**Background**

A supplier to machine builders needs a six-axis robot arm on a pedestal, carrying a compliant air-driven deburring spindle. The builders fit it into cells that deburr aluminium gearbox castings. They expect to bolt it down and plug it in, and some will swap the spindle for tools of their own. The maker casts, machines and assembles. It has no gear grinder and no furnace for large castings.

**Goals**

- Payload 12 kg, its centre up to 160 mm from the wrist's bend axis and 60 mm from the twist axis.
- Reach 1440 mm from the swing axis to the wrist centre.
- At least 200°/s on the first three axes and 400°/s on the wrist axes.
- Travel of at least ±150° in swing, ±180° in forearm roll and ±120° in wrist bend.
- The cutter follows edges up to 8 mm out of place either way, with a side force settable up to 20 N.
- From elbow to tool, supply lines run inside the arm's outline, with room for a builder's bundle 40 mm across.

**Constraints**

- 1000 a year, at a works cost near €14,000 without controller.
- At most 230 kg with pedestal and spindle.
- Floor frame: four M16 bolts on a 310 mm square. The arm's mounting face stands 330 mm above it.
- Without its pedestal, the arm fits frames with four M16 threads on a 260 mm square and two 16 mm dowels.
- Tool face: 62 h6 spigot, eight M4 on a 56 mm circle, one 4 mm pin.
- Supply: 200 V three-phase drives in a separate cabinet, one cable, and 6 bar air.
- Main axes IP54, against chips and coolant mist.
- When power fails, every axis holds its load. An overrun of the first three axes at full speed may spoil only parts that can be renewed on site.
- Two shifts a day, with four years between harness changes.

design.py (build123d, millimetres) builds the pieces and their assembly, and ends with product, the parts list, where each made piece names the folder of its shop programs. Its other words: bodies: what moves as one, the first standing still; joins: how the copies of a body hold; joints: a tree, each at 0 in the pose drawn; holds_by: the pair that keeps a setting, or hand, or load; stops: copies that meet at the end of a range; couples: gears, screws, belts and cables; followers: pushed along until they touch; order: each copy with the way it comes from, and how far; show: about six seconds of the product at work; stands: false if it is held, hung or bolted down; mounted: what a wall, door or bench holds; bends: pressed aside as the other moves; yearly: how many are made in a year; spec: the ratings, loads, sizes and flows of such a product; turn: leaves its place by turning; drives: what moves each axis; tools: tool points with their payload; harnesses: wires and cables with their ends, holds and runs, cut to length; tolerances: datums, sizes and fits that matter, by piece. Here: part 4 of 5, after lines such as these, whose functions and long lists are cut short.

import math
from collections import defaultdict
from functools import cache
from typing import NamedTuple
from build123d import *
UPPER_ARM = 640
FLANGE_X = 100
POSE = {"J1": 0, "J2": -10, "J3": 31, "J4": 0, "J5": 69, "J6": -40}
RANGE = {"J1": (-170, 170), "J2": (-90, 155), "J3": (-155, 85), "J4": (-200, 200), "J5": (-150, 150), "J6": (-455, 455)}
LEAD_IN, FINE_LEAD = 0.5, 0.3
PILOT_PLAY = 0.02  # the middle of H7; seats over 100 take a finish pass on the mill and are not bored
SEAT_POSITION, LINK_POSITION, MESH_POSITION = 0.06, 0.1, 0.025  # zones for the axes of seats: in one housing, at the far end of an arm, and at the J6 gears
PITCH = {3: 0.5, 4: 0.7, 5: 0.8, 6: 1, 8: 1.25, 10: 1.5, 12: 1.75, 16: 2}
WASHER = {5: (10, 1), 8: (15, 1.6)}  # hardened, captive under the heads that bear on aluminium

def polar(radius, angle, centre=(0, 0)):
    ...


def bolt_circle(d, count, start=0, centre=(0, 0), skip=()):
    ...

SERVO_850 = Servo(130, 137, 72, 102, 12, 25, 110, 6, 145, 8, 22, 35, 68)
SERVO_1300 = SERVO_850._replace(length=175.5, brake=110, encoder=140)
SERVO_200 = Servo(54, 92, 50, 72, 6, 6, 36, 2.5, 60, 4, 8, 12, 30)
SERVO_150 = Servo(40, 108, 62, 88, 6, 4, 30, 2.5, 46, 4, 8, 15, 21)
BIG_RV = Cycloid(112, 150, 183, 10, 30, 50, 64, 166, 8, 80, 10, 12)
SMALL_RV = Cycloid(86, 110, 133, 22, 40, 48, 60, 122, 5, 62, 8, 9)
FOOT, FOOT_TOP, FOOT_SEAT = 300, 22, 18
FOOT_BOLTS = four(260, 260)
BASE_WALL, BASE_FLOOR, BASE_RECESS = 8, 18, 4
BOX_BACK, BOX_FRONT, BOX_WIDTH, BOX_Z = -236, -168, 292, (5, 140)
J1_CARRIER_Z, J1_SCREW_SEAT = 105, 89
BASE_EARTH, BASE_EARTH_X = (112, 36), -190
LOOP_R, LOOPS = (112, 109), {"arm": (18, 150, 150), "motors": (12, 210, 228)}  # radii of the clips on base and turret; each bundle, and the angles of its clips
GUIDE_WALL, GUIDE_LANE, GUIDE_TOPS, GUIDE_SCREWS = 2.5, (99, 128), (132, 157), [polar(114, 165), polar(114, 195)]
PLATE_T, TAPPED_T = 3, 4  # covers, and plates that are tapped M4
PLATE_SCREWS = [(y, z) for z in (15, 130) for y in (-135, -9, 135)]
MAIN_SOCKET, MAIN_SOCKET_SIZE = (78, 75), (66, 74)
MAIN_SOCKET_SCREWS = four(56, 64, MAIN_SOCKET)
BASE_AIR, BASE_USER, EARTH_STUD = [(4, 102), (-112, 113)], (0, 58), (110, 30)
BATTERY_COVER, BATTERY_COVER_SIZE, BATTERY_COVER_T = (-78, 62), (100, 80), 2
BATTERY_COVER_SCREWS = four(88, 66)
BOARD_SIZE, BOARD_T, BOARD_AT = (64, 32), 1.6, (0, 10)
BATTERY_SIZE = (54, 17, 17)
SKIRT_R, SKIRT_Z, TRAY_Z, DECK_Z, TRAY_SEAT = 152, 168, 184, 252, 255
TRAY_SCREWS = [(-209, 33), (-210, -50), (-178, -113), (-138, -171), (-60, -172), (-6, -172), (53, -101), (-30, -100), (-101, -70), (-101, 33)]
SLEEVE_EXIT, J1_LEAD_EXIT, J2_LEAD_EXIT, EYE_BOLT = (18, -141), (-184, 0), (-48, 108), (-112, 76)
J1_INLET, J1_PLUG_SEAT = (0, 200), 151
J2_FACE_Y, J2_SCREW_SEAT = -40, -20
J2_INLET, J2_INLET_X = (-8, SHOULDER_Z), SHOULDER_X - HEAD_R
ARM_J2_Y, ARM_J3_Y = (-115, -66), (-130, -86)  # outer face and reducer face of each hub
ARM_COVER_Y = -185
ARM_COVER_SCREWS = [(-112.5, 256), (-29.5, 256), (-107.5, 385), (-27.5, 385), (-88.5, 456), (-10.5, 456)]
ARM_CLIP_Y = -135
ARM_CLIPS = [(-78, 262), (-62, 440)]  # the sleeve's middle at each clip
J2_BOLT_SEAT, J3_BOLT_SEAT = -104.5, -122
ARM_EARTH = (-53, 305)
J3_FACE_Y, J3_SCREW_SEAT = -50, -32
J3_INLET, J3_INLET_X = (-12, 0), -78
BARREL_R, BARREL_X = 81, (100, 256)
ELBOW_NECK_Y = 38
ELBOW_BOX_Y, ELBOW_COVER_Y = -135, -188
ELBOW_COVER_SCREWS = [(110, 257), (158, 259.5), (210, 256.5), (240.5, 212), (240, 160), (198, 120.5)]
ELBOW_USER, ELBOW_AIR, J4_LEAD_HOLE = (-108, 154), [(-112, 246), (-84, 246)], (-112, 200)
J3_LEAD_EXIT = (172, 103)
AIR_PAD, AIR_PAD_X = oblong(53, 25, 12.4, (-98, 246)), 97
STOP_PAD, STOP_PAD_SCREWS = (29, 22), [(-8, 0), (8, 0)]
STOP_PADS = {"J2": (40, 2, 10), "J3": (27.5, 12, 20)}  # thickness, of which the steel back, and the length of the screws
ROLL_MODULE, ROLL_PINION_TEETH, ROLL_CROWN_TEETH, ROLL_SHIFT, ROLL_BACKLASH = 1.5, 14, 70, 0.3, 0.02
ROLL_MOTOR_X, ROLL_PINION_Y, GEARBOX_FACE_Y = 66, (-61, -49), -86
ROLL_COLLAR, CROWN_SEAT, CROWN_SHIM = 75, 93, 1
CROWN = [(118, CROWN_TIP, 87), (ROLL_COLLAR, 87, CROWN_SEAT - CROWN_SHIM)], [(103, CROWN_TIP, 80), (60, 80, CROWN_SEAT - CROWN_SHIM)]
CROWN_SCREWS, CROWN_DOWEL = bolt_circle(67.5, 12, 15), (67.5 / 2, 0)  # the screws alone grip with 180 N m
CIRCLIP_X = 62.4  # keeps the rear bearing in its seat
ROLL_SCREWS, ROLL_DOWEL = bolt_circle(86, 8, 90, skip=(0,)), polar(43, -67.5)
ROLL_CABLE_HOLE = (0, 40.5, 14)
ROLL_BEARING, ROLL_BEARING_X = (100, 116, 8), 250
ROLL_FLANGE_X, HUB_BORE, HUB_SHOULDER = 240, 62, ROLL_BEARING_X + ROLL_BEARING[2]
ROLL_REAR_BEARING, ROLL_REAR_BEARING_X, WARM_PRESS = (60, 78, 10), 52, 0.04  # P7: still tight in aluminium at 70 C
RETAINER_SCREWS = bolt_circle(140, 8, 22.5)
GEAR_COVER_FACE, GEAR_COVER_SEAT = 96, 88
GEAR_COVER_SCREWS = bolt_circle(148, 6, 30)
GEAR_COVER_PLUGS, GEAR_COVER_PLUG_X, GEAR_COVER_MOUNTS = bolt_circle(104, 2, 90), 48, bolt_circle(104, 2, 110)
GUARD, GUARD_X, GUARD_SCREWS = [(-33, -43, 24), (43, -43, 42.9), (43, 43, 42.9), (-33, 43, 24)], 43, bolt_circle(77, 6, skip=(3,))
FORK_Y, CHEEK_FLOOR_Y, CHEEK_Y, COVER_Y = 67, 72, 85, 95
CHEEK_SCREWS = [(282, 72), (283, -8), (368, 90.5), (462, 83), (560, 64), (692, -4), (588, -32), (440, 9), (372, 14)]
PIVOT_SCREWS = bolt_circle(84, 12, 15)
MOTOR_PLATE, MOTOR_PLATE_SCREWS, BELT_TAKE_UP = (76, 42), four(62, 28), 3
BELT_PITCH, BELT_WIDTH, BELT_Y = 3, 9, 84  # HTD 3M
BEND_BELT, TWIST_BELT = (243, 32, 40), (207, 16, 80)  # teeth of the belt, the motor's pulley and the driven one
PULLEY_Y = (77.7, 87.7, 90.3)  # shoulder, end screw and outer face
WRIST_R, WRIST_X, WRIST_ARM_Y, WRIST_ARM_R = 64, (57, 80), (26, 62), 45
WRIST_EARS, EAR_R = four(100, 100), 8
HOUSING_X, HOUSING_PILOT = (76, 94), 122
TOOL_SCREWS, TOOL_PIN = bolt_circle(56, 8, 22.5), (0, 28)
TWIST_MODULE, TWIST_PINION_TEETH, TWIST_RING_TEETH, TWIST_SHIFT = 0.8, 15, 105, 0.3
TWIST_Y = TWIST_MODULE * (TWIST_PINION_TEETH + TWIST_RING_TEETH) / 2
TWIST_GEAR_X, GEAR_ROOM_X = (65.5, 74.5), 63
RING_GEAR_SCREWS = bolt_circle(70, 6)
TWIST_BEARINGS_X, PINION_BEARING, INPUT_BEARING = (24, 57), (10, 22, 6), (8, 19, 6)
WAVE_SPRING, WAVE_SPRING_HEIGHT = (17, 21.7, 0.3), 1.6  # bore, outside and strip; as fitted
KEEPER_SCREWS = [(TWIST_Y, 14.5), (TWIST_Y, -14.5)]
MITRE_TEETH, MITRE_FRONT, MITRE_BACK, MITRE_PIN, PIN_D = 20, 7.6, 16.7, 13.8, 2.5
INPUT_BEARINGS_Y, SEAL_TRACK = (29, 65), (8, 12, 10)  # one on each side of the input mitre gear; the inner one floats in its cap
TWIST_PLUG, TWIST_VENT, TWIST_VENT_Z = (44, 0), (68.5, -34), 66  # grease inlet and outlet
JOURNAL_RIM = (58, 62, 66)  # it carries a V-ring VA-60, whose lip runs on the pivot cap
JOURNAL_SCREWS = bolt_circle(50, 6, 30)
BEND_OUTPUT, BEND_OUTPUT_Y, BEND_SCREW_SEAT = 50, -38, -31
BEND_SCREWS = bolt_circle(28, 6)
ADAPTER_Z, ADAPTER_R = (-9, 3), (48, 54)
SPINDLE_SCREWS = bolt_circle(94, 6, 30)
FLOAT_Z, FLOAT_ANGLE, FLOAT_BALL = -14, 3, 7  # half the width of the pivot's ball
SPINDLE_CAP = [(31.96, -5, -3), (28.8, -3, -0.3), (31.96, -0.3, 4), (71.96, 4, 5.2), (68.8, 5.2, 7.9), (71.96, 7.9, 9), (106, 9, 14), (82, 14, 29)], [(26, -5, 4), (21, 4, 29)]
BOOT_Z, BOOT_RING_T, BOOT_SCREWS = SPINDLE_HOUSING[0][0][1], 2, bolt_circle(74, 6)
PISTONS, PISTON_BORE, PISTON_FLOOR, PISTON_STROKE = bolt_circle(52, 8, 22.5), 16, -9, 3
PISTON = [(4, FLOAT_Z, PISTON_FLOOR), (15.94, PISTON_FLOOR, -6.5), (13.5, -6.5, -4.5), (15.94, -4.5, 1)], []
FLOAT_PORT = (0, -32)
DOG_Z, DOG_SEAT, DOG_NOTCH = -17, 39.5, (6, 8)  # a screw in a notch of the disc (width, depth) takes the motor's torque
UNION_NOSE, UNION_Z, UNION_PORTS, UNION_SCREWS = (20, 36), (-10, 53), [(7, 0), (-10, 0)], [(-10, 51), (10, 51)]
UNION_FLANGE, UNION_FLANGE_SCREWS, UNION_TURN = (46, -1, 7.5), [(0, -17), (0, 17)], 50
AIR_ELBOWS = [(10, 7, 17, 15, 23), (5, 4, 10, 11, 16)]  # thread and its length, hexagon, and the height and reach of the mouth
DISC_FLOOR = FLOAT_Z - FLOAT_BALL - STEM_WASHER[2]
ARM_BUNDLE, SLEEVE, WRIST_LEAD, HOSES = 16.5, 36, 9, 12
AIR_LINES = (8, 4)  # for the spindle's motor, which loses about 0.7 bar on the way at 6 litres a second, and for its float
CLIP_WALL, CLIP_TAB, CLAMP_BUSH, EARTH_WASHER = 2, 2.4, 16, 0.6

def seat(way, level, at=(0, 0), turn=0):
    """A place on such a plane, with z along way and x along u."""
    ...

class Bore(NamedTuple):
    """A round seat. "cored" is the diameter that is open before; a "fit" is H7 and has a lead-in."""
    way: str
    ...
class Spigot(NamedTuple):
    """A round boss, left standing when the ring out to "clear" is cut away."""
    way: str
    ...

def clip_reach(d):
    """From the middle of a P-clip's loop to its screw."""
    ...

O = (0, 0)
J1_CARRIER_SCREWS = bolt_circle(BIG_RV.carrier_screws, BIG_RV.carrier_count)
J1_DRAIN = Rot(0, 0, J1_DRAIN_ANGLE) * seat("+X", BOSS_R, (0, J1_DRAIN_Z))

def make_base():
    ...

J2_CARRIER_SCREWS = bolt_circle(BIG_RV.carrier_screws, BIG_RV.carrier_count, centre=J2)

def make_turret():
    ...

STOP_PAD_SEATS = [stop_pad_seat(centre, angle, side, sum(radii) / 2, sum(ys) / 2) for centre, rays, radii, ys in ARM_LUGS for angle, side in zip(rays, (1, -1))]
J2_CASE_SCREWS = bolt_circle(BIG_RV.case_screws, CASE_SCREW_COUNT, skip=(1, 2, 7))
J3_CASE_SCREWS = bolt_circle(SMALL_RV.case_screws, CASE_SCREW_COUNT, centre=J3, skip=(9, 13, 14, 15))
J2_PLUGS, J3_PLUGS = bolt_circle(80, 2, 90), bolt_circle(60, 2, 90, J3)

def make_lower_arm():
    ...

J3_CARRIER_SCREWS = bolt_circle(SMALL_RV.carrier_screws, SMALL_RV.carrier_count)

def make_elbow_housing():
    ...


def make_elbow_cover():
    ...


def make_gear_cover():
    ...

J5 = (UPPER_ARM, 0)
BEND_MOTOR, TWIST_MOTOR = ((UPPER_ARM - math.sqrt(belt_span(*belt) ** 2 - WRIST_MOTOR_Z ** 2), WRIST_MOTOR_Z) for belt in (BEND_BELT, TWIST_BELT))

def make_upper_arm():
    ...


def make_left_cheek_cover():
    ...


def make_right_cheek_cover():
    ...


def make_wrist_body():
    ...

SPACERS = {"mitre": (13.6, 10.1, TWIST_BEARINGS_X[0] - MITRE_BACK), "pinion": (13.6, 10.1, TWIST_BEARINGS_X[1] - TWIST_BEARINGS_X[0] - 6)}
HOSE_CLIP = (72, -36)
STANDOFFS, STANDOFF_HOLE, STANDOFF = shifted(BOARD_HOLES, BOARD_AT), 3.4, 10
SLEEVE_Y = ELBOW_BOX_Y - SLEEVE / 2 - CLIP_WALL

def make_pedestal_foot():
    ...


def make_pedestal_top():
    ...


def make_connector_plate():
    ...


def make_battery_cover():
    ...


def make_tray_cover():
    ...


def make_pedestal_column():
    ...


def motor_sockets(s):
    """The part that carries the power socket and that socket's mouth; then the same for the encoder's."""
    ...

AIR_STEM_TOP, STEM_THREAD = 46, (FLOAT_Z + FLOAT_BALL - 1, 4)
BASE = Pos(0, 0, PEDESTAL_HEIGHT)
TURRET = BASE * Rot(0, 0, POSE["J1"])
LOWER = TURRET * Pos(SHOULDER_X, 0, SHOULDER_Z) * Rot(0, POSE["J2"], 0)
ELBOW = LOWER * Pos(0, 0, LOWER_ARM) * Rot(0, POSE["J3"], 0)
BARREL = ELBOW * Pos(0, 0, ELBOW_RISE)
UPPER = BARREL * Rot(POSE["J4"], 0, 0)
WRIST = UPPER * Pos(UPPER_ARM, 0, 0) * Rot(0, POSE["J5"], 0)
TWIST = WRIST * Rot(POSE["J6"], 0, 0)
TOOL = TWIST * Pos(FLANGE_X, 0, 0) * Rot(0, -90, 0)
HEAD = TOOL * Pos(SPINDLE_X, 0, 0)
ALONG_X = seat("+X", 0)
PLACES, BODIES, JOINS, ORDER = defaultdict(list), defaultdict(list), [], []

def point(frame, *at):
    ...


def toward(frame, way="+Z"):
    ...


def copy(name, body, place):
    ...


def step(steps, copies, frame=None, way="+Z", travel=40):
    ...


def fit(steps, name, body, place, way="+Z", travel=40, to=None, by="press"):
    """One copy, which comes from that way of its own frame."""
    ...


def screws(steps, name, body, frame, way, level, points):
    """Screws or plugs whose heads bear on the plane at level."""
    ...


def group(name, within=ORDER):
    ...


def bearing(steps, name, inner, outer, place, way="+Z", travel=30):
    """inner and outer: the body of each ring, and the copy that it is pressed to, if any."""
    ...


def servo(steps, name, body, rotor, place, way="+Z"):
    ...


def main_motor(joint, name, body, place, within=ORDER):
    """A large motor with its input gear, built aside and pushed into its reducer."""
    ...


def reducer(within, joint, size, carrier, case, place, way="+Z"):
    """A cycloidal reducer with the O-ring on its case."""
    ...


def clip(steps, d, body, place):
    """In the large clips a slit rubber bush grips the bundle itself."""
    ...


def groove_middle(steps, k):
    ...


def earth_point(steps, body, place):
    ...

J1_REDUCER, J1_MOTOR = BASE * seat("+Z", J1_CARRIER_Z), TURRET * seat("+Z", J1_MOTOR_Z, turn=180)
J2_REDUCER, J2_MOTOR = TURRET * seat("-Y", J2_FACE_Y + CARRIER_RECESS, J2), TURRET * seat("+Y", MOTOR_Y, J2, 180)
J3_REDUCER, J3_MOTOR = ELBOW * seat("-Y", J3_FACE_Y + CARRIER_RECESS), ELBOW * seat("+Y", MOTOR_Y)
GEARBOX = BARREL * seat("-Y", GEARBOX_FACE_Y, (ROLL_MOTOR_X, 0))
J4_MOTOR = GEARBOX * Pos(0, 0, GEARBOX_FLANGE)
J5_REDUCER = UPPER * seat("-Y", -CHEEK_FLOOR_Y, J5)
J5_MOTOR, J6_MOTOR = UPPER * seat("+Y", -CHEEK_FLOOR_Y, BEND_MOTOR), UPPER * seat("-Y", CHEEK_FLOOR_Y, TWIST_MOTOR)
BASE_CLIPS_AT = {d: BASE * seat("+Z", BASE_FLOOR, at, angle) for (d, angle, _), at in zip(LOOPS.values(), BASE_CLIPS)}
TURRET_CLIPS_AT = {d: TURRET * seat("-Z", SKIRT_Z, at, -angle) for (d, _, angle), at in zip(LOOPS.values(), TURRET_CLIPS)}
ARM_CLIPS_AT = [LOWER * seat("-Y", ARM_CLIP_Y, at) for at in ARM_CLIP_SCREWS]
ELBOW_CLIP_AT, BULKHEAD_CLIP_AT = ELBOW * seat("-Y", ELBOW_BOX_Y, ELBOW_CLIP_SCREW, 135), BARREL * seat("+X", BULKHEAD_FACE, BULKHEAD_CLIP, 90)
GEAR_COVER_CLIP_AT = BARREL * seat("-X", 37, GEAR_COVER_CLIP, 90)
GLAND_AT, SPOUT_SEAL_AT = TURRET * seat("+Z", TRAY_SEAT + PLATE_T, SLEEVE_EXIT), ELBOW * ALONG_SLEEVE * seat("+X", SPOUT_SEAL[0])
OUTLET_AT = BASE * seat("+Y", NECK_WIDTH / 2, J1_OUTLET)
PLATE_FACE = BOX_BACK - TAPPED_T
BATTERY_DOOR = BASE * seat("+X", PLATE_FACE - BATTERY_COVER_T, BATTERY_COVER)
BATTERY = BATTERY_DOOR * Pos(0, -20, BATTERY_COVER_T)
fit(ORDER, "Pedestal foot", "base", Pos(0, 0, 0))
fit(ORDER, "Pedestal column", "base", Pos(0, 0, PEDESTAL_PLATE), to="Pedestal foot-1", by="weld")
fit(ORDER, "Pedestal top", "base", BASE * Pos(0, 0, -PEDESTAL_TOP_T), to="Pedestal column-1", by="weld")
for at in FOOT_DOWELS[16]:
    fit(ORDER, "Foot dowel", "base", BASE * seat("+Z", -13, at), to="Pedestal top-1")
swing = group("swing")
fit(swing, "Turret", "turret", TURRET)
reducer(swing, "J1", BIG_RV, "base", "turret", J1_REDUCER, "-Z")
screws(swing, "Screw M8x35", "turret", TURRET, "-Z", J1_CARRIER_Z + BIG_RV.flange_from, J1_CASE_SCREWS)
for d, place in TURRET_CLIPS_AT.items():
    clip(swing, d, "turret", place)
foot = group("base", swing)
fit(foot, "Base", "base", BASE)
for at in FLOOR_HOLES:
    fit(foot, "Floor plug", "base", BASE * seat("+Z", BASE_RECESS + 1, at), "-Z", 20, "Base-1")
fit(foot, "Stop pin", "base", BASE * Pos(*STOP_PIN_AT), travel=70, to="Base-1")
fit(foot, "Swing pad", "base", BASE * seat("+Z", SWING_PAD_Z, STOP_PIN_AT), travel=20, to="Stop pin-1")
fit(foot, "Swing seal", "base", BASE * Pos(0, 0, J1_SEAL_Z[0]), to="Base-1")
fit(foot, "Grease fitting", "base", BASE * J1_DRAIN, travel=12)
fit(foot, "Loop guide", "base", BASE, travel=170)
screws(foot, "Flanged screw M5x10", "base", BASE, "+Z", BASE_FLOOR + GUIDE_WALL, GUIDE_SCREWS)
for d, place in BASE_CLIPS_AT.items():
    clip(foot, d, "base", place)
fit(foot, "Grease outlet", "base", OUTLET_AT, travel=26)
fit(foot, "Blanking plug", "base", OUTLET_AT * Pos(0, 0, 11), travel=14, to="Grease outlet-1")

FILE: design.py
earth_point(foot, "base", BASE * seat("-X", BASE_EARTH_X, BASE_EARTH))
step(swing, ["@base"], BASE, "-Z", 90)
screws(swing, "Screw M10x30", "base", BASE, "-Z", J1_SCREW_SEAT, J1_CARRIER_SCREWS)
screws(swing, "Grease plug", "turret", TURRET, "+Y", J1_PLUG_SEAT, [J1_INLET])
step(ORDER, ["@swing"], BASE, "+Z", 40)
for x, y in FOOT_BOLTS:
    ORDER.append({"put": [copy("Screw M16x35", "base", BASE * seat("+Z", FOOT_SEAT, (x, y)))], "path": [[0, 0, 45], [0, y, 0]]})
main_motor("J1", "Motor 850 W", "turret", J1_MOTOR)
screws(ORDER, "Eye bolt", "turret", TURRET, "+Z", TRAY_SEAT, [EYE_BOLT])

# ---- J2 and the lower arm
reducer(ORDER, "J2", BIG_RV, "turret", "lower arm", J2_REDUCER)
screws(ORDER, "Screw M10x30", "turret", TURRET, "+Y", J2_SCREW_SEAT, J2_CARRIER_SCREWS)
main_motor("J2", "Motor 1300 W", "turret", J2_MOTOR)
lower = group("lower arm")
fit(lower, "Lower arm", "lower arm", LOWER)
for joint, place in zip(("J2", "J2", "J3", "J3"), STOP_PAD_SEATS):
    pad_t, pad_back, pad_screw = STOP_PADS[joint]
    fit(lower, f"Stop pad {joint}", "lower arm", LOWER * place, travel=15)
    step(lower, [copy(f"Screw M4x{pad_screw}", "lower arm", LOWER * place * seat("+Z", pad_back, at)) for at in STOP_PAD_SCREWS], LOWER * place, travel=pad_t + 10)
earth_point(lower, "lower arm", LOWER * seat("-Y", ARM_CLIP_Y, ARM_EARTH))
step(ORDER, ["@lower arm"], LOWER, "-Y", 60)
screws(ORDER, "Painted screw M8x55", "lower arm", LOWER, "-Y", J2_BOLT_SEAT, J2_CASE_SCREWS)
screws(ORDER, "Grease plug", "lower arm", LOWER, "-Y", ARM_J2_Y[0] + 1, J2_PLUGS)
screws(ORDER, "Inlet plug", "turret", TURRET, "-X", J2_INLET_X, [J2_INLET])

# ---- J3 and the elbow
elbow = group("elbow")
fit(elbow, "Elbow housing", "elbow", ELBOW)
reducer(elbow, "J3", SMALL_RV, "elbow", "lower arm", J3_REDUCER)
screws(elbow, "Washer screw M8x30", "elbow", ELBOW, "+Y", J3_SCREW_SEAT, J3_CARRIER_SCREWS)
screws(elbow, "User socket", "elbow", ELBOW, "-X", BARREL_X[0], [ELBOW_USER])
for at, d in zip(ELBOW_AIR, AIR_LINES):
    screws(elbow, f"Air port {d}", "elbow", ELBOW, "-X", AIR_PAD_X, [at])
step(ORDER, ["@elbow"], ELBOW, "+Y", 40)
screws(ORDER, "Painted screw M5x50", "lower arm", LOWER, "-Y", J3_BOLT_SEAT, J3_CASE_SCREWS)
screws(ORDER, "Grease plug", "lower arm", LOWER, "-Y", ARM_J3_Y[0] + 3, J3_PLUGS)
screws(ORDER, "Inlet plug", "elbow", ELBOW, "-X", J3_INLET_X, [J3_INLET])
main_motor("J3", "Motor 850 W", "elbow", J3_MOTOR)
fit(ORDER, "Wall grommet", "elbow", ELBOW * seat("+Y", ELBOW_NECK_Y, J3_LEAD_EXIT))

# ---- J4 and the upper arm
ROLL, FIXED = UPPER * ALONG_X, BARREL * ALONG_X
shaft = group("roll shaft")
fit(shaft, "Roll shaft", "upper arm", ROLL)
fit(shaft, "Wear sleeve", "upper arm", ROLL * Pos(0, 0, CROWN_SEAT + LEAD_IN), "-Z", 70, "Roll shaft-1")
fit(shaft, "Rear sleeve", "upper arm", ROLL, "-Z", to="Roll shaft-1")
hub = group("roll hub", shaft)
fit(hub, "Roll hub", "upper arm", ROLL, to="Roll shaft-1")
bearing(hub, "Roll bearing", ("upper arm", "Roll hub-1"), ("elbow", None), ROLL * Pos(0, 0, ROLL_BEARING_X), "-Z")
fit(hub, "Roll dowel", "upper arm", ROLL * seat("+Z", ROLL_BEARING_X - 6, ROLL_DOWEL), to="Roll hub-1")
step(shaft, ["@roll hub"], ROLL)
step(ORDER, ["@roll shaft"], ROLL, "+Z", 220)
retainer = group("retainer")
fit(retainer, "Roll bearing retainer", "elbow", FIXED)
fit(retainer, "Roll front seal", "elbow", FIXED * seat("-Z", 266), "-Z", to="Roll bearing retainer-1")
step(ORDER, ["@retainer"], FIXED)
screws(ORDER, "Screw M5x16", "elbow", FIXED, "+Z", 260.5, RETAINER_SCREWS)
upper = group("upper arm")
fit(upper, "Upper arm", "upper arm", UPPER)
fit(upper, "Bore liner", "upper arm", ROLL, "-Z", 90)
step(ORDER, ["@upper arm"], ROLL)
screws(ORDER, "Screw M6x40", "upper arm", ROLL, "-Z", ROLL_FLANGE_X, ROLL_SCREWS)
# The wrist lead comes coiled and clipped to the bulkhead. Its plugs go ahead through the shaft's flange, and the slit bush follows by the side opening.
bulkhead = group("bulkhead")
fit(bulkhead, "Bulkhead", "elbow", FIXED)
fit(bulkhead, "Bulkhead seal", "elbow", FIXED * seat("-Z", 102), to="Bulkhead-1")
clip(bulkhead, WRIST_LEAD, "elbow", BULKHEAD_CLIP_AT)
step(ORDER, ["@bulkhead"], FIXED, "-Z", 80)
fit(ORDER, "Cable bush", "upper arm", ROLL * seat("+Z", ROLL_FLANGE_X, ROLL_CABLE_HOLE), "-Z", 20, "Roll shaft-1")
fit(ORDER, "Crown dowel", "upper arm", ROLL * seat("-Z", CROWN_SEAT + 6, CROWN_DOWEL), to="Roll shaft-1")
fit(ORDER, "Backlash shim", "upper arm", ROLL * Pos(0, 0, CROWN_SEAT - CROWN_SHIM), "-Z", 55)
fit(ORDER, "Crown gear", "upper arm", ROLL, "-Z", 55)
screws(ORDER, "Screw M3x20", "upper arm", ROLL, "-Z", CROWN[1][1][1], CROWN_SCREWS)
fit(ORDER, "Circlip", "upper arm", ROLL * Pos(0, 0, CIRCLIP_X), "-Z", to="Rear sleeve-1", by="snap")
cover = group("gear cover")
fit(cover, "Gear cover", "elbow", BARREL)
fit(cover, "Bore seal", "elbow", FIXED * Pos(0, 0, 46), travel=60, to="Gear cover-1")
bearing(cover, "Roll rear bearing", ("upper arm", None), ("elbow", "Gear cover-1"), FIXED * Pos(0, 0, ROLL_REAR_BEARING_X), travel=50)
gearbox = group("J4 gearbox", cover)
step(gearbox, [copy(f"J4 gearbox {part}", body, GEARBOX) for part, body in (("housing", "elbow"), ("output", "roll pinion"), ("sun", "J4 rotor"))])
fit(gearbox, "Roll pinion", "roll pinion", GEARBOX * Pos(0, 0, GEARBOX_FACE_Y - ROLL_PINION_Y[1]), "-Z", to="J4 gearbox output-1")
screws(gearbox, "Flanged screw M5x10", "roll pinion", GEARBOX, "-Z", GEARBOX_FACE_Y - ROLL_PINION_Y[1], [O])
step(cover, ["@J4 gearbox"], GEARBOX, travel=45)
servo(cover, "Motor 200 W", "elbow", "J4 rotor", J4_MOTOR)
screws(cover, "Screw M4x20", "elbow", J4_MOTOR, "+Z", SERVO_200.flange, bolt_circle(SERVO_200.screws, 4, 45))
fit(ORDER, "Lead gasket", "elbow", ELBOW * seat("-X", BARREL_X[0], J4_LEAD_HOLE), to="Elbow housing-1", by="glue")
step(ORDER, ["@gear cover"], FIXED, "-Z", 60)
screws(ORDER, "Screw M5x20", "elbow", BARREL, "-X", GEAR_COVER_SEAT, GEAR_COVER_SCREWS)
screws(ORDER, "Grease plug", "elbow", BARREL, "-X", GEAR_COVER_PLUG_X, GEAR_COVER_PLUGS)
fit(ORDER, "Seal guard", "elbow", FIXED * Pos(0, 0, GUARD_X - PLATE_T), "-Z")
screws(ORDER, "Button screw M3x8", "elbow", BARREL, "-X", GUARD_X - PLATE_T, GUARD_SCREWS)

# ---- the wrist, J5 and J6
RING = WRIST * ALONG_X
PINION_TURN = (-POSE["J6"] * TWIST_RING_TEETH / TWIST_PINION_TEETH) % (360 / TWIST_PINION_TEETH)
PINION = WRIST * seat("+X", 0, (TWIST_Y, 0), PINION_TURN)
INPUT = WRIST * seat("+Y", 0, turn=180 / MITRE_TEETH - PINION_TURN)
fit(ORDER, "Wrist body", "wrist", WRIST, "+X", 120)
step(ORDER, [copy("J5 reducer housing", "upper arm", J5_REDUCER), copy("J5 reducer flexspline", "wrist", WRIST * seat("-Y", -CHEEK_FLOOR_Y)),
             copy("J5 reducer wave generator", "bend input", J5_REDUCER)], J5_REDUCER, travel=55)
screws(ORDER, "Button screw M3x8", "upper arm", J5_REDUCER, "+Z", 3, PIVOT_SCREWS)
screws(ORDER, "Screw M5x16", "wrist", WRIST, "+Y", BEND_SCREW_SEAT, BEND_SCREWS)
fit(ORDER, "Wave spring", "wrist", PINION * Pos(0, 0, TWIST_BEARINGS_X[0] - WAVE_SPRING_HEIGHT), travel=60)
pinion = group("twist pinion")
fit(pinion, "Twist pinion shaft", "twist pinion", PINION)
for x, spacer in zip(TWIST_BEARINGS_X[::-1], ("pinion", "mitre")):
    bearing(pinion, "Pinion bearing", ("twist pinion", "Twist pinion shaft-1"), ("wrist", None), PINION * Pos(0, 0, x), "-Z", 60)
    fit(pinion, f"{spacer.title()} spacer", "twist pinion", PINION * Pos(0, 0, x - SPACERS[spacer][2]), "-Z", 55)
step(ORDER, ["@twist pinion"], PINION, travel=75)
screws(ORDER, "Flanged screw M4x8", "wrist", WRIST, "+X", GEAR_ROOM_X, KEEPER_SCREWS)
# its mitre gear is larger than the shaft's hole: gear and pin come in by the journal's bore
ORDER.append({"put": [copy("Mitre gear", "twist pinion", PINION)], "path": [[v * travel for v in toward(WRIST, way)] for way, travel in (("-X", 11), ("+Y", 60))]})
fit(ORDER, "Spring pin", "twist pinion", PINION * seat("+X", -7, (0, MITRE_PIN)), travel=16, to="Twist pinion shaft-1")
journal = group("journal")
fit(journal, "Wrist journal", "wrist", WRIST * seat("+Y", 0))
bearing(journal, "Input bearing", ("twist input", None), ("wrist", "Wrist journal-1"), INPUT * Pos(0, 0, INPUT_BEARINGS_Y[1]), "-Z")
mitre = group("input shaft", journal)
fit(mitre, "Twist input shaft", "twist input", INPUT)
fit(mitre, "Mitre gear", "twist input", INPUT * Pos(0, 0, TWIST_Y))
fit(mitre, "Spring pin", "twist input", INPUT * seat("+X", -7, (0, TWIST_Y + MITRE_PIN)), travel=16, to="Twist input shaft-1")
fit(mitre, "Mitre shim", "twist input", INPUT * Pos(0, 0, TWIST_Y + MITRE_BACK))
step(journal, ["@input shaft"], INPUT, "-Z")
fit(journal, "Input seal track", "twist input", INPUT * Pos(0, 0, INPUT_BEARINGS_Y[1] + INPUT_BEARING[2]))
fit(journal, "Input seal", "wrist", WRIST * seat("-Y", 79), "-Z", to="Wrist journal-1")
step(ORDER, ["@journal"], WRIST, "+Y")
screws(ORDER, "Screw M3x10", "wrist", WRIST, "+Y", 66, JOURNAL_SCREWS)
fit(ORDER, "Pivot seal", "wrist", WRIST * seat("+Y", JOURNAL_RIM[1]), to="Wrist journal-1")
bearing(ORDER, "Input bearing", ("twist input", "Twist input shaft-1"), ("wrist", None), INPUT * Pos(0, 0, INPUT_BEARINGS_Y[0]), "-Z", 14)
fit(ORDER, "Bearing cap", "wrist", WRIST * seat("+Y", 0), "-Z", 14, "Wrist body-1")
PIVOT = UPPER * seat("+Y", 0, J5, -30)
bearing(ORDER, "Pivot bearing", ("wrist", "Wrist journal-1"), ("upper arm", "Pivot cap-1"), PIVOT * Pos(0, 0, 70))
fit(ORDER, "Pivot cap", "upper arm", PIVOT)
screws(ORDER, "Button screw M3x8", "upper arm", PIVOT, "+Z", 75, PIVOT_SCREWS[::2])
fit(ORDER, "Bore seal", "wrist", RING * Pos(0, 0, GEAR_ROOM_X - 4), to="Wrist body-1")
output, OUTPUT = group("flange"), TWIST * ALONG_X
fit(output, "Flange housing", "wrist", WRIST)
bearing(output, "Flange bearing", ("flange", "Tool flange-1"), ("wrist", "Flange housing-1"), RING * Pos(0, 0, HOUSING_X[0]), "-Z")  # both rings are pressed, and clamped on their faces
fit(output, "Flange seal", "wrist", RING * seat("-Z", HOUSING_X[1] - 1), "-Z", to="Flange housing-1")
dowelled = group("tool flange", output)  # the dowel is pressed in while the bare flange lies on the anvil
fit(dowelled, "Tool flange", "flange", OUTPUT)
fit(dowelled, "Tool dowel", "flange", TOOL * seat("-Z", 6, TOOL_PIN[::-1]), to="Tool flange-1")
step(output, ["@tool flange"], OUTPUT)
fit(output, "Clamp ring", "flange", OUTPUT * Pos(0, 0, TWIST_GEAR_X[1]), "-Z")
fit(output, "Twist ring gear", "flange", OUTPUT * Pos(0, 0, TWIST_GEAR_X[0]), "-Z", to="Tool flange-1")  # warmed, it slips over the seal's track
screws(output, "Button screw M3x16", "flange", OUTPUT, "-Z", TWIST_GEAR_X[0], RING_GEAR_SCREWS)
step(ORDER, ["@flange"], RING)
screws(ORDER, "Screw M4x20", "wrist", WRIST, "+X", HOUSING_X[1] - 5, WRIST_EARS)
screws(ORDER, "Grease plug", "wrist", WRIST, "-X", -WRIST_ARM_R + 3, [TWIST_PLUG])
screws(ORDER, "Grease plug", "wrist", WRIST, "+Z", TWIST_VENT_Z, [TWIST_VENT])

# ---- wrist motors and belts
for joint, way, place, at, belt, driven, driven_place in (("J5", "-Y", J5_MOTOR, BEND_MOTOR, BEND_BELT, "bend input", UPPER * seat("-Y", 0, J5)),
                                                          ("J6", "+Y", J6_MOTOR, TWIST_MOTOR, TWIST_BELT, "twist input", INPUT)):
    side, drive, motor_place = int(way[0] + "1"), group(f"{joint} motor"), UPPER * seat(way, 0, at)
    fit(drive, "Motor plate", "upper arm", place * Pos(0, 0, -TAPPED_T))
    servo(drive, "Motor 150 W", "upper arm", f"{joint} rotor", place)
    screws(drive, "Screw M4x10", "upper arm", place, "+Z", SERVO_150.flange, bolt_circle(SERVO_150.screws, 4, 45))
    step(ORDER, [f"@{joint} motor"], UPPER, way, 130)
    screws(ORDER, "Flanged screw M4x10", "upper arm", place, "-Z", -TAPPED_T, MOTOR_PLATE_SCREWS)
    for teeth, body, pulley in ((belt[1], f"{joint} rotor", motor_place), (belt[2], driven, driven_place)):
        fit(ORDER, f"Pulley {teeth} teeth", body, pulley, travel=20)
        screws(ORDER, "Flanged screw M4x8", body, pulley, "+Z", PULLEY_Y[1], [O])
    lean = math.degrees(math.atan2(at[1], at[0] - UPPER_ARM))
    # The endless belt is slipped over its pulleys and tensioned by sliding the motor plate
    ORDER.append({"put": [copy(f"{joint} belt", "upper arm", UPPER * seat(way, side * (BELT_Y - BELT_WIDTH / 2), J5, -side * lean))], "in_place": "wound"})

# ---- harness holders, sockets and covers
for place in ARM_CLIPS_AT:
    clip(ORDER, SLEEVE, "lower arm", place)
clip(ORDER, SLEEVE, "elbow", ELBOW_CLIP_AT)
clip(ORDER, HOSES, "elbow", GEAR_COVER_CLIP_AT)
fit(ORDER, "Deck grommet", "turret", TURRET * seat("+Z", DECK_Z, J2_LEAD_EXIT))
tray = group("tray cover")
fit(tray, "Tray cover", "turret", TURRET * Pos(0, 0, TRAY_SEAT))
fit(tray, "Cable gland", "turret", GLAND_AT)
fit(tray, "Gland nut", "turret", GLAND_AT * seat("-Z", -PLATE_T))
fit(tray, "Plate grommet", "turret", TURRET * seat("+Z", TRAY_SEAT + PLATE_T, J1_LEAD_EXIT))
step(ORDER, ["@tray cover"], TURRET, travel=20)
screws(ORDER, "Screw M5x10", "turret", TURRET, "+Z", TRAY_SEAT + PLATE_T, TRAY_SCREWS)
back = group("connector plate")
fit(back, "Connector plate", "base", BASE * seat("+X", PLATE_FACE))
fit(back, "Main socket", "base", BASE * seat("-X", PLATE_FACE, MAIN_SOCKET))
screws(back, "Screw M4x8", "base", BASE, "-X", PLATE_FACE - 4, MAIN_SOCKET_SCREWS)
screws(back, "User socket", "base", BASE, "-X", PLATE_FACE, [BASE_USER])
for at, d in zip(BASE_AIR, AIR_LINES):
    screws(back, f"Air port {d}", "base", BASE, "-X", PLATE_FACE, [at])
fit(back, "Earth screw", "base", BASE * seat("-X", PLATE_FACE, EARTH_STUD))
fit(back, "Earth washer", "base", BASE * seat("+X", BOX_BACK, EARTH_STUD))
fit(back, "Earth nut", "base", BASE * seat("+X", BOX_BACK + EARTH_WASHER, EARTH_STUD))
step(ORDER, ["@connector plate"], BASE, "-X")
screws(ORDER, "Screw M5x10", "base", BASE, "-X", PLATE_FACE, PLATE_SCREWS)
door = group("battery cover")
fit(door, "Battery cover", "base", BATTERY_DOOR)
step(door, [copy("Standoff", "base", BATTERY_DOOR * seat("+Z", BATTERY_COVER_T, at)) for at in STANDOFFS], BATTERY_DOOR)
screws(door, "Button screw M3x6", "base", BATTERY_DOOR, "-Z", 0, STANDOFFS)
fit(door, "Battery board", "base", BATTERY_DOOR * seat("+Z", BATTERY_COVER_T + STANDOFF, BOARD_AT))
screws(door, "Button screw M3x6", "base", BATTERY_DOOR, "+Z", BATTERY_COVER_T + STANDOFF + BOARD_T, STANDOFFS)
fit(door, "Encoder battery", "base", BATTERY, to="Battery cover-1", by="glue")  # an adhesive hook-and-loop pad, from which it pulls off
step(ORDER, ["@battery cover"], BASE, "-X")
screws(ORDER, "Screw M4x6", "base", BATTERY_DOOR, "-Z", 0, BATTERY_COVER_SCREWS)
fit(ORDER, "Arm cover", "lower arm", LOWER * seat("-Y", ARM_COVER_Y))
screws(ORDER, "Button screw M5x12", "lower arm", LOWER, "-Y", ARM_COVER_Y - PLATE_T, ARM_COVER_SCREWS)
fit(ORDER, "Spout seal", "elbow", SPOUT_SEAL_AT, "-X", to="Elbow housing-1", by="glue")
fit(ORDER, "Elbow cover", "elbow", ELBOW, "-Y", 60)
screws(ORDER, "Painted screw M5x16", "elbow", ELBOW, "-Y", ELBOW_BOX_Y - 7, ELBOW_COVER_SCREWS)
for name, way, side in (("Left cheek cover", "+Y", 1), ("Right cheek cover", "-Y", -1)):
    fit(ORDER, name, "upper arm", UPPER, way)
    screws(ORDER, "Painted screw M4x12", "upper arm", UPPER, way, side * (CHEEK_Y + 5), CHEEK_SCREWS)

# ---- the floating spindle
tool = group("tool")
fit(tool, "Tool adapter", "flange", TOOL)
HOSE_CLIP_AT = TOOL * seat("-Z", ADAPTER_Z[0], HOSE_CLIP, -60)
clip(tool, HOSES, "flange", HOSE_CLIP_AT)
UNION_BODY, UNION_SHAFT = WRIST * Pos(FLANGE_X, 0, 0) * Rot(0, -90, 0), TOOL * Rot(0, 0, UNION_TURN)
step(tool, [copy("Rotary union shaft", "flange", UNION_SHAFT), copy("Rotary union body", "wrist", UNION_BODY)], TOOL)
screws(tool, "Screw M4x16", "flange", UNION_SHAFT, "-Z", ADAPTER_Z[0], UNION_FLANGE_SCREWS)
fit(tool, "Spindle housing", "flange", HEAD, travel=80)
FLOAT_SLIDES = {f"piston {k}": (f"Float piston-{k}", HEAD * Pos(*at)) for k, at in enumerate(PISTONS, 1)}
for body, (_, place) in FLOAT_SLIDES.items():
    piston = group(body, tool)
    fit(piston, "Float piston", body, place)
    fit(piston, "Piston O-ring", body, place * Pos(0, 0, groove_middle(PISTON, 2)))
    step(tool, [f"@{body}"], HEAD, travel=26)
bearing(tool, "Float bearing", ("float", None), ("flange", "Spindle housing-1"), HEAD * Pos(0, 0, FLOAT_Z), travel=35)
head = group("spindle", tool)
step(head, [copy("Air motor case", "float", HEAD), copy("Air motor rotor", "spindle", HEAD)])
fit(head, "Float disc", "float", HEAD, travel=80)
fit(head, "Stem washer", "float", HEAD * Pos(0, 0, DISC_FLOOR), travel=75)
step(tool, ["@spindle"], HEAD, "-Z", 120)
fit(tool, "Stem nut", "float", HEAD * Pos(0, 0, FLOAT_Z + FLOAT_BALL), travel=60)
screws(tool, "Dog screw M5x12", "flange", HEAD, "+Y", DOG_SEAT, [(0, DOG_Z)])
cap = group("spindle cap", tool)
fit(cap, "Spindle cap", "flange", HEAD)
fit(cap, "Large float O-ring", "flange", HEAD * Pos(0, 0, groove_middle(SPINDLE_CAP, 4)), "-Z")
fit(cap, "Small float O-ring", "flange", HEAD * Pos(0, 0, groove_middle(SPINDLE_CAP, 1)), "-Z")
step(tool, ["@spindle cap"], HEAD, travel=60)
screws(tool, "Screw M5x20", "flange", HEAD, "+Z", 14, SPINDLE_SCREWS)
fit(tool, "Dust boot", "flange", HEAD, "-Z", 90, "Spindle housing-1")
fit(tool, "Boot ring", "flange", HEAD * Pos(0, 0, BOOT_Z - BOOT_RING_T), "-Z", 80)
screws(tool, "Screw M3x10", "flange", HEAD, "-Z", BOOT_Z - BOOT_RING_T, BOOT_SCREWS)
fit(tool, "Motor air fitting", "float", HEAD * Pos(0, 0, AIR_STEM_TOP))
fit(tool, "Float air fitting", "flange", HEAD * seat("+Z", 29, FLOAT_PORT))
fit(tool, "Collet", "spindle", HEAD, "-Z")
fit(tool, "Collet nut", "spindle", HEAD, "-Z")
fit(ORDER, "Union stay", "wrist", WRIST * seat("+X", WRIST_X[0] - 2), "-Z", 130)
screws(ORDER, "Screw M4x8", "wrist", WRIST, "-X", WRIST_X[0] - 2, UNION_SCREWS)
step(ORDER, ["@tool"], TOOL, "-Z")
screws(ORDER, "Screw M4x16", "flange", TOOL, "-Z", ADAPTER_Z[0], TOOL_SCREWS)
AIR_ELBOWS_AT = [UNION_SHAFT * seat("-Z", UNION_Z[0], at, 90) for at in UNION_PORTS]
for name, place in zip(("Motor", "Float"), AIR_ELBOWS_AT):
    fit(ORDER, f"{name} air elbow", "flange", place, travel=20)
fit(ORDER, "Burr", "spindle", HEAD, "-Z", 40, "Collet-1", "clamp")  # the nut draws the slit collet into its taper


# ======================================================================== wiring
# The controller stands in its own cabinet: every lead ends at the main socket on the base.
# Rails: 200 V three-phase from one amplifier an axis (J1 and J3 9.8 A, 25 A peak; J2 15.2 A, 29 A peak; J4 to J6 1.6 A, 5.8 A peak);
#        24 V from one brake output an axis (0.5 A, in the wrist 0.3 A); 5 V, 0.15 A an encoder; 3.6 V from the battery board, 50 uA an encoder.
# The motors of J1 to J3 are wound for 0.55 N m an amp, and generate 153 V at 4600 rpm. They run that fast only for the seconds of a move.
# Their phases hang on the socket's module "arm", those of J4 to J6 and all brakes on "wrist", the encoders and their screens on "signal".
# The socket's frame earths the connector plate, the base and the lower arm; the other links are earthed through their motors.
# The stop buttons are on the cabinet and its pendant: they cut the amplifiers and the brake rail, and the brakes close.
MOTORS = {"J1": (850, 1), "J2": (1300, 1), "J3": (850, 2), "J4": (200, 1), "J5": (150, 1), "J6": (150, 2)}
WINDINGS = {850: ("AWG16", 9.8, "M17 6"), 1300: ("AWG12", 15.2, "M23 6"), 200: ("AWG22", 1.6, "Micro-Fit 2x3"), 150: ("AWG22", 1.6, "Micro-Fit 2x3")}  # wire, rated amps, plug


def motor_part(joint, part):
    return "Motor {} W {}-{}".format(MOTORS[joint][0], part, MOTORS[joint][1])


def end(on, by, place, **more):
    """A plug that comes out along the z of its place."""
    return {"on": on, "by": by, "at": point(place), "out": toward(place), "row": toward(place, "+X"), **more}


def clipped(by, place, d, **more):
    return {"by": by, "at": point(place, -clip_reach(d), 0, d / 2 + CLIP_WALL), "along": toward(place, "+Y"), **more}


def held(by, place, after=None):
    return {"by": by, "at": point(place), "along": toward(place), "after": after or by}


def breakout(frame, at, along):
    return {"at": point(frame, *at), "along": toward(frame, along)}


def led(frame, *points):
    return [point(frame, *at) for at in points]


def hose(d, start, to):
    return {"kind": f"black PU hose {d} mm", "d": d, "from": start, "to": to}


def run(*via, cover=None):
    return {"via": list(via), "cover": cover} if cover else list(via)


def ring(on, frame, at, out, stud):
    return {"on": on, "by": "ring M5", "at": point(frame, *at), "out": toward(frame, out), "row": toward(frame, stud)}


def motor_leads(joint, phases, brake, signal, backup):
    """The wires and the screened cable of one motor. Each kind runs between two plugs, given with the count of pins that come before."""
    size, amps, _ = WINDINGS[MOTORS[joint][0]]
    cores = [(phases, f"{joint}_U", size, "red", amps), (phases, f"{joint}_V", size, "white", amps), (phases, f"{joint}_W", size, "blue", amps), (phases, "PE", size, "green-yellow", 0),
             (brake, f"{joint}_BRAKE+", "AWG24", "brown", 0.5), (brake, f"{joint}_BRAKE-", "AWG24", "black", 0.5)]
    wires = [[net, *(f"{plug}.{first + k % 4 + 1}" for plug, first in plugs), f"{gauge} PTFE flex 600 V {colour}", load] for k, (plugs, net, gauge, colour, load) in enumerate(cores)]
    wires += [[net, *(f"{plug}.{first + k}" for plug, first in backup), f"AWG26 PTFE flex {colour}", 0.001] for k, net, colour in ((1, "VBAT", "orange"), (2, "GND", "white"))]
    pairs = (("5V", "red", 0.15), ("0V", "black", 0.15), ("DATA+", "blue", 0.02), ("DATA-", "white", 0.02), ("SCREEN", "grey", 0))
    return wires, {"kind": "4x0.14 screened twisted pairs, robot cable", "d": 3.8, "from": signal[0][0], "to": signal[1][0],
                   "cores": [[f"{joint}_{net}", *(str(first + k) for _, first in signal), colour, load] for k, (net, colour, load) in enumerate(pairs, 1)]}

ARM_HARNESS = {"name": "Arm", "after": "@base", "ends": {
    **{module: end("Main socket-1", by, BASE * seat("+X", PLATE_FACE + 12, (MAIN_SOCKET[0], MAIN_SOCKET[1] + z)))
       for module, by, z in (("arm", "Mega-Fit 2x6", 17), ("wrist", "Micro-Fit 2x12", 1), ("signal", "JST PHD 2x15", -11))},
    "frame": end("Main socket-1", "ferrule", BASE * seat("+X", PLATE_FACE + 12, (MAIN_SOCKET[0], MAIN_SOCKET[1] - 22)), pitch=7),
    "earth": ring("Earth screw-3", BASE, (BOX_BACK, *EARTH_STUD), "-Y", "+X"),
    "base earth": ring("Earth screw-1", BASE, (BASE_EARTH_X, *BASE_EARTH), "-Y", "-X"),
    "arm earth": ring("Earth screw-2", LOWER, (ARM_EARTH[0], ARM_CLIP_Y, ARM_EARTH[1]), "+Z", "-Y") | {"after": "Clamp bush-2"},
    "backup": {"board": "Battery board-1", "ref": "J3"},
    "user in": end("User socket-2", "solder", BASE * seat("+X", PLATE_FACE + 16, BASE_USER), pitch=2.5),
    "user out": end("User socket-1", "solder", ELBOW * seat("+X", BARREL_X[0] + 16, ELBOW_USER), pitch=2.5, after="Clamp bush-3"),
    **{f"air in {k + 1}": end(f"Air port {d}-2", "fitting", BASE * seat("+X", PLATE_FACE + 22, BASE_AIR[k])) for k, d in enumerate(AIR_LINES)},
    **{f"air out {k + 1}": end(f"Air port {d}-1", "fitting", ELBOW * seat("+X", AIR_PAD_X + 22, ELBOW_AIR[k]), after="Clamp bush-3") for k, d in enumerate(AIR_LINES)}},
    "wires": [*(["PE", f"frame.{k}", f"{to}.1", f"AWG{size} PTFE flex green-yellow"] for k, (to, size) in enumerate((("arm earth", 14), ("base earth", 12), ("earth", 12)), 1)),
              *([f"USER{k}", f"user in.{k}", f"user out.{k}", "AWG24 PTFE flex grey", 1] for k in range(1, 7))],
    "cables": [hose(d, f"air in {k}", f"air out {k}") for k, d in enumerate(AIR_LINES, 1)]}
WRIST_HARNESS = {"name": "Wrist", "after": "@bulkhead", "ends": {}, "wires": [], "cables": []}
for name, by, z in (("power", "Micro-Fit 2x6", 198), ("feedback", "Micro-Fit 2x7", 224)):  # the two part under the elbow cover
    ARM_HARNESS["ends"][name] = end("Elbow housing-1", by, ELBOW * seat("-Y", -74, (118, z), 90), mates=f"Wrist.{name}", after="Clamp bush-3")
    WRIST_HARNESS["ends"][name] = end("Elbow housing-1", by, ELBOW * seat("+Y", -74, (118, z), -90), mates=f"Arm.{name}", after="Clamp bush-3")
for k, (joint, s, place, after) in enumerate(zip(MOTORS, (SERVO_850, SERVO_1300, SERVO_850, SERVO_200, SERVO_150, SERVO_150), (J1_MOTOR, J2_MOTOR, J3_MOTOR, J4_MOTOR, J5_MOTOR, J6_MOTOR),
                                                 ("@tray cover", "@tray cover", "@J3 motor", "@gear cover", "@J5 motor", "@J6 motor"))):
    stations = [[("arm", 4 * k) if k < 3 else ("wrist", 4 * k - 12), ("wrist", 12 + 2 * k), ("signal", 5 * k), ("backup", 2 * k)],
                [(f"{joint} power", 0), (f"{joint} power", 4), (f"{joint} encoder", 0), (f"{joint} encoder", 5)]]
    if k > 3:
        stations.insert(1, [("power", 6 * (k - 4)), ("power", 6 * (k - 4) + 4), ("feedback", 7 * (k - 4)), ("feedback", 7 * (k - 4) + 5)])
    for harness, *pair in zip((ARM_HARNESS, WRIST_HARNESS), stations, stations[1:]):
        wires, cable = motor_leads(joint, *zip(*pair))
        harness["wires"] += wires
        harness["cables"].append(cable)
    for name, by, (part, mouth) in zip(("power", "encoder"), (WINDINGS[MOTORS[joint][0]][2], "M12 8" if s.frame > 100 else "JST PHD 2x4"), motor_sockets(s)):
        harness["ends"][f"{joint} {name}"] = end(motor_part(joint, part), by, place * mouth, keyed="by the length of its lead", after=after)


def rolling_loop(name, length, sense, cover):
    """The run from its clip on the base along the trough, up in a half circle, and back under the turret."""
    d, start, stop = LOOPS[name]
    low, high, r = BASE_FLOOR + GUIDE_WALL + d / 2, SKIRT_Z - CLIP_WALL - d / 2, sum(GUIDE_LANE) / 2
    half = (high - low) / 2
    bend = (start + stop + sense * math.degrees((length - math.pi * half) / r)) / 2
    legs = [[(*polar(r, clip_at + (bend - clip_at) * k / 4), z) for k in (1, 2, 3)] for clip_at, z in ((start, low), (stop, high))]
    turn = [(*polar(r, bend + sense * math.degrees(ahead / r)), z) for ahead, z in (polar(half, angle, (0, low + half)) for angle in range(-90, 91, 30))]
    return run(f"{name} base", length, *led(BASE, *legs[0], *turn, *legs[1][::-1]), f"{name} turret", cover=cover)


COIL_R, COIL_TURNS = 52, 3
ROLL_COIL = [(116 + 4 * k, *polar(COIL_R, 90 - 45 * k)) for k in range(1, 8 * COIL_TURNS)]
SLEEVING = "grey sleeve 35"  # a wrinkled fabric boot, loose on the bundle between its cuffs
ARM_HARNESS["holds"] = {
    "box": breakout(BASE, (-150, 8, 48), (1, 0, -0.3)),
    **{f"{name} {link}": clipped(f"P-clip {d}-{k}", places[d], d) for name, (d, *_) in LOOPS.items() for link, k, places in (("base", 2, BASE_CLIPS_AT), ("turret", 1, TURRET_CLIPS_AT))},
    "J1 exit": held("Plate grommet-1", TURRET * seat("+Z", TRAY_SEAT + 2, J1_LEAD_EXIT), "@tray cover"),
    "J2 exit": held("Deck grommet-1", TURRET * seat("+Z", DECK_Z - 3, J2_LEAD_EXIT)),
    "tray": held("Cable gland-1", GLAND_AT * Pos(0, 0, 10), "@tray cover"),
    "tray cuff": breakout(GLAND_AT, (0, 0, 30), "+Z"),
    "low cuff": breakout(LOWER, (ARM_CLIPS[0][0], SLEEVE_Y, ARM_CLIPS[0][1] - 20), "+Z"),
    "arm low": clipped("Clamp bush-1", ARM_CLIPS_AT[0], SLEEVE, after="Clamp bush-1"),
    "arm high": clipped("Clamp bush-2", ARM_CLIPS_AT[1], SLEEVE, after="Clamp bush-2"),
    "high cuff": breakout(LOWER, (ARM_CLIPS[1][0] + 3, SLEEVE_Y, ARM_CLIPS[1][1] + 20), (0.3, 0, 1)),
    "elbow cuff": breakout(SPOUT_SEAL_AT, (SLEEVE_Y, 0, -14), "+Z"),
    "elbow": clipped("Clamp bush-3", ELBOW_CLIP_AT, SLEEVE, after="Clamp bush-3"),
    "J3 exit": held("Wall grommet-1", ELBOW * seat("+Y", ELBOW_NECK_Y - 3, J3_LEAD_EXIT)),
}
ARM_HARNESS["runs"] = [
    *(run(name, length, "box") for name, length in (("arm", 125), ("wrist", 120), ("signal", 125), ("backup", 190), ("user in", 100), ("air in 1", 98), ("air in 2", 180),
                                                    ("frame", 125), ("earth", 150), ("base earth", 115))),
    *(run("box", length, f"{name} base", cover="ties") for name, length in zip(LOOPS, (80, 90))),
    rolling_loop("arm", 600, -1, "sleeve"),
    rolling_loop("motors", 600, 1, "tape"),
    run("motors turret", 195, *led(TURRET, (-118, -26, 176), (-150, -16, 215), (-178, -3, 228)), "J1 exit", cover="sleeve"),
    run("motors turret", 266, *led(TURRET, (-104, -24, 174), (-102, 15, 208), (-85, 62, 205), (-56, 98, 218)), "J2 exit", cover="sleeve"),
    run("arm turret", 346, *led(TURRET, (-115, -24, 174), (-100, -75, 208), (-50, -120, 208), (0, -136, 215)), "tray", cover="ties"),
    run("tray", 20, "tray cuff"),
    run("tray cuff", 490, *led(TURRET, (50, -155, 345), (120, -175, 440)), *led(LOWER, (-40, -170, 110)), "low cuff", cover=SLEEVING),
    run("low cuff", 20, "arm low", 179.5, "arm high", 20.5, "high cuff"),
    run("arm low", 128, *led(LOWER, (-66, -166, 320), (-52, -158, 352)), "arm earth"),
    run("high cuff", 404, *led(LOWER, (-50, -160, 540), (-25, -170, 640)), *led(ELBOW, (70, -162, 70)), "elbow cuff", cover=SLEEVING),
    run("elbow cuff", 46, "elbow"),
    run("elbow", 265, *led(ELBOW, (195, -135, 170), (195, -70, 140), (176, -15, 106)), "J3 exit", cover="sleeve"),
    *(run(f"{joint} exit", length, f"{joint} {plug}", cover="sleeve")
      for joint, plug, length in (("J1", "power", 85), ("J1", "encoder", 135), ("J2", "power", 250), ("J2", "encoder", 270))),
    run("J3 exit", 250, *led(ELBOW, (215, 80, 85), (220, 95, 15)), "J3 power", cover="sleeve"),
    run("J3 exit", 285, *led(ELBOW, (218, 88, 88), (222, 118, 15)), "J3 encoder", cover="sleeve"),
    *(run("elbow", 165, *led(ELBOW, (185, -145, 180), (165, -116, 200)), f"J4 {plug}") for plug in ("power", "encoder")),
    run("elbow", 134, *led(ELBOW, (185, -135, 168), (160, -108, 158)), "user out"),
    *(run("elbow", 198 + 20 * k, *led(ELBOW, (205, -145, 195), (185, y - 8, z - 6)), f"air out {k}") for k, (y, z) in enumerate(ELBOW_AIR, 1)),
    *(run("elbow", length, *led(ELBOW, (180, -158, 175), (165, -155, z), (126, -125, z)), name, cover="ties") for name, length, z in (("power", 190, 205), ("feedback", 205, 220))),
]
WRIST_HARNESS["holds"] = {"bulkhead": clipped(f"P-clip {WRIST_LEAD}-1", BULKHEAD_CLIP_AT, WRIST_LEAD), "bush": held("Cable bush-1", ROLL * seat("+Z", ROLL_FLANGE_X + 6, ROLL_CABLE_HOLE))}
WRIST_HARNESS["runs"] = [
    run("power", 90, "bulkhead"),
    run("feedback", 75, "bulkhead"),
    run("bulkhead", 1095, *led(BARREL, *ROLL_COIL), "bush", cover="braid"),
    *(run("bush", 142, *led(UPPER, (285, 0, 41), (300, 30, 50), (312, 58, 58)), f"J5 {plug}") for plug in ("power", "encoder")),
    *(run("bush", 220, *led(UPPER, (285, 0, 41), (303, -30, 34), (335, -48, 26), (375, -56, 42), (398, -60, 56)), f"J6 {plug}", cover="ties") for plug in ("power", "encoder")),
]
HARNESSES = [
    ARM_HARNESS,
    WRIST_HARNESS,
    {"name": "J1 grease", "after": "Grease outlet-1",
     "ends": {"reducer": end("Grease fitting-1", "fitting", BASE * J1_DRAIN * Pos(0, 0, 22)), "outlet": end("Grease outlet-1", "fitting", OUTLET_AT * seat("-Z", -22))},
     "runs": [run("reducer", 97, "outlet")],
     "cables": [hose(8, "reducer", "outlet")]},
    {"name": "Battery", "after": "Encoder battery-1",
     "ends": {"pack": end("Encoder battery-1", "lead", BATTERY * Pos(15, 0, BATTERY_SIZE[2])), "board": {"board": "Battery board-1", "ref": "J1"}},
     "runs": [run("pack", 60, "board")],
     "wires": [["CELL", "pack.1", "board.1", "AWG26 red", 0.001], ["GND", "pack.2", "board.2", "AWG26 black", 0.001]]},
    {"name": "Wrist air",
     "ends": {**{f"port {k}": end(f"Air port {AIR_LINES[k - 1]}-1", "fitting", ELBOW * seat("-X", AIR_PAD_X - 11, at)) for k, at in enumerate(ELBOW_AIR, 1)},
              **{f"union {k}": end("Rotary union body-1", "fitting", UNION_BODY * seat("+Z", UNION_Z[1], at)) for k, at in enumerate(UNION_PORTS, 1)}},
     "holds": {"back": clipped("P-clip 12-3", GEAR_COVER_CLIP_AT, HOSES)},
     "runs": [*(run(f"port {k}", 130 - 16 * k, *led(BARREL, (58, y - 3, 42), (34, -84, 24)), "back") for k, (y, _) in enumerate(ELBOW_AIR, 1)),
              *(run("back", 722, *led(BARREL, (32, -18, 10), (70, 0, z)), *led(UPPER, (330, 0, z), (590, 0, 15 + z)), *led(WRIST, (5, 0, 4 + z)), f"union {k}")
                for k, (z, _) in enumerate(UNION_PORTS, 1))],
     "cables": [hose(d, f"port {k}", f"union {k}") for k, d in enumerate(AIR_LINES, 1)]},
    *({"name": f"{name} air",
       "ends": {"union": end(f"{name} air elbow-1", "fitting", AIR_ELBOWS_AT[k] * seat("+X", AIR_ELBOWS[k][4], (0, AIR_ELBOWS[k][3]))),
                "spindle": end(f"{name} air fitting-1", "fitting", HEAD * Pos(mouth))},
       "holds": {"tool": clipped("P-clip 12-4", HOSE_CLIP_AT * Pos(aside, 0, 0), HOSES)},
       "runs": [run("union", 59 + 8 * k, "tool"), run("tool", length, *led(TOOL, *way), "spindle", cover="grey spiral")],
       "cables": [hose(AIR_LINES[k], "union", "spindle")]}
      for k, (name, mouth, aside, length, way) in enumerate((
          ("Motor", (0, 0, AIR_STEM_TOP + 22), 2, 290, ((100, -70, -5), (130, -78, 50), (150, -55, 110), (138, -14, 118))),
          ("Float", (*FLOAT_PORT, 46), -3, 250, ((104, -76, -8), (140, -82, 42), (157, -64, 88), (138, -38, 90)))))),
]


# ======================================================================== the product
BLUE = "#1b6fd2 paint"
S235, CRMO, GEAR_STEEL = "mild steel S235", "alloy steel 42CrMo4", "case-hardening steel 16MnCr5"
A356, AL6061, AL7075 = "aluminium A356", "aluminium 6061-T6", "aluminium 7075-T6"
RATIO = {"J1": 100, "J2": 120, "J3": 100, "J4": 10, "J5": 50}
MOTOR = {watts: f"AC servo motor {watts} W, 200 V, {torque} N m at {WINDINGS[watts][1]} A, 5000 rpm at most, with 24 V brake {brake} N m and absolute encoder"
         for watts, torque, brake in ((850, 5.39, 12.7), (1300, 8.34, 19.6), (200, 0.64, 0.64), (150, 0.48, 0.48))}
REDUCER = {"J1": "cycloidal reducer size 60 with main bearings, 100 to 1, 600 N m", "J2": "cycloidal reducer size 60 with main bearings, 120 to 1, 600 N m",
           "J3": "cycloidal reducer size 25 with main bearings, 100 to 1, 245 N m", "J4": "planetary gearbox 42, 10 to 1, 12 N m, backlash 3 arcmin",
           "J5": "strain wave reducer, sealed unit 20 with crossed roller bearing and input shaft, 50 to 1, 25 N m"}
GEAR_SET = f"module {ROLL_MODULE}, case-hardened, ground and lapped with its mate"
UNION = "rotary union, 2 air passages, 10 bar, flanged, push-in inlets 8 and 4 mm, outlets M10x1 and M5"
AIR_SPINDLE = "air motor 300 W, 19000 rpm, 6 bar, front exhaust, with 6 mm collet"


def made(folder, material, finish):
    return {"folder": folder, "material": material, "finish": finish}


def unit(name, grams, finish="bright steel", material="steel", **more):
    return {"bought": name, "grams": grams, "finish": finish, "material": material, **more}


def rubber(name, grams, **more):
    return unit(name, grams, "black rubber", "rubber NBR", **more)


def female(points, d, start, end, pitch=None):
    return [{"male": False, "d": d, "pitch": pitch or PITCH[d], "from": [*at, start], "to": [*at, end]} for at in points]


def male(d, end, pitch=None, start=0):
    return [{"male": True, "d": d, "pitch": pitch or PITCH[d], "from": [0, 0, start], "to": [0, 0, end]}]


def washer_screw(d, length, grams, finish):
    return unit(f"socket head cap screw M{d} x {length}, class 12.9, with a captive hardened washer", grams, finish, threads=male(d, WASHER[d][1] - length))


def hinge(name, on, moves, frame, way="+Z"):
    limits = {"range": [end - POSE[name] for end in RANGE[name]]} if name in RANGE else {}
    return {"name": name, "type": "hinge", "on": on, "moves": moves, "at": point(frame), "axis": toward(frame, way), **limits}


def geared(follows, drive, ratio, *between, **more):
    return {"follows": follows, "drive": drive, "ratio": ratio, "between": between, **more}


def servo_drive(joint, rated, peak, speed, **more):
    return {"joint": joint, "by": [motor_part(joint, "stator"), motor_part(joint, "rotor")], "rated": rated, "peak": peak, "speed": speed, "brake": True, **more}


def seats(features, face, position=SEAT_POSITION, mesh=()):
    """The pilots and bearing seats of a milled piece are held to IT7, and the bored ones that set a gear mesh to IT6; one that is drawn off a whole size lies in the middle of its band.
    The datums are a joint face, given by a point on it, and the seat that is nearest."""
    def within(f, out=0):
        return point(seat(f.way, f.level, f.at), out, 0, -0.6 * f.depth)

    rounds = sorted((f for f in features if isinstance(f, (Bore, Spigot)) and f.depth > 1), key=lambda f: math.dist(within(f), face))
    fits = [f for f in rounds if isinstance(f, Bore) and f.fit or f in mesh or math.isclose(abs(f.d - round(f.d)), PILOT_PLAY)]
    return {"general": "ISO 2768-mK", "datums": [face, within(fits[0], fits[0].d / 2)],
            "features": [{"at": within(f), "d": f.d, "size": ("JS" if f.d % 1 else "H") + ("6" if f in mesh and f.d <= 100 else "7"),
                          **({"position": MESH_POSITION if f in mesh else position} if k else {})} for k, f in enumerate(fits)]}


def turned_seats(steps, face):
    """Those diameters of a turned piece are held to IT7."""
    return {"general": "ISO 2768-mK", "datums": [face], "features": [{"at": (0, 0, (start + end) / 2), "d": d, "size": "js7"} for d, start, end in steps]}


def copies(name, piece):
    return [place * piece for place in PLACES[name]]


if __name__ == "__main__":
    assembly = Compound(children=[
        *copies("Pedestal foot", make_pedestal_foot()),  # Pedestal foot
        *copies("Pedestal column", make_pedestal_column()),  # Pedestal column
        *copies("Pedestal top", make_pedestal_top()),  # Pedestal top
        *copies("Base", make_base()),  # Base
        *copies("Turret", make_turret()),  # Turret
        *copies("Lower arm", make_lower_arm()),  # Lower arm
        *copies("Elbow housing", make_elbow_housing()),  # Elbow housing
        *copies("Elbow cover", make_elbow_cover()),  # Elbow cover
        *copies("Gear cover", make_gear_cover()),  # Gear cover
        *copies("Upper arm", make_upper_arm()),  # Upper arm
        *copies("Left cheek cover", make_left_cheek_cover()),  # Left cheek cover
        *copies("Right cheek cover", make_right_cheek_cover()),  # Right cheek cover
        *copies("Wrist body", make_wrist_body()),  # Wrist body

        *copies("Connector plate", make_connector_plate()),  # Connector plate
        *copies("Battery cover", make_battery_cover()),  # Battery cover
        *copies("Tray cover", make_tray_cover()),  # Tray cover
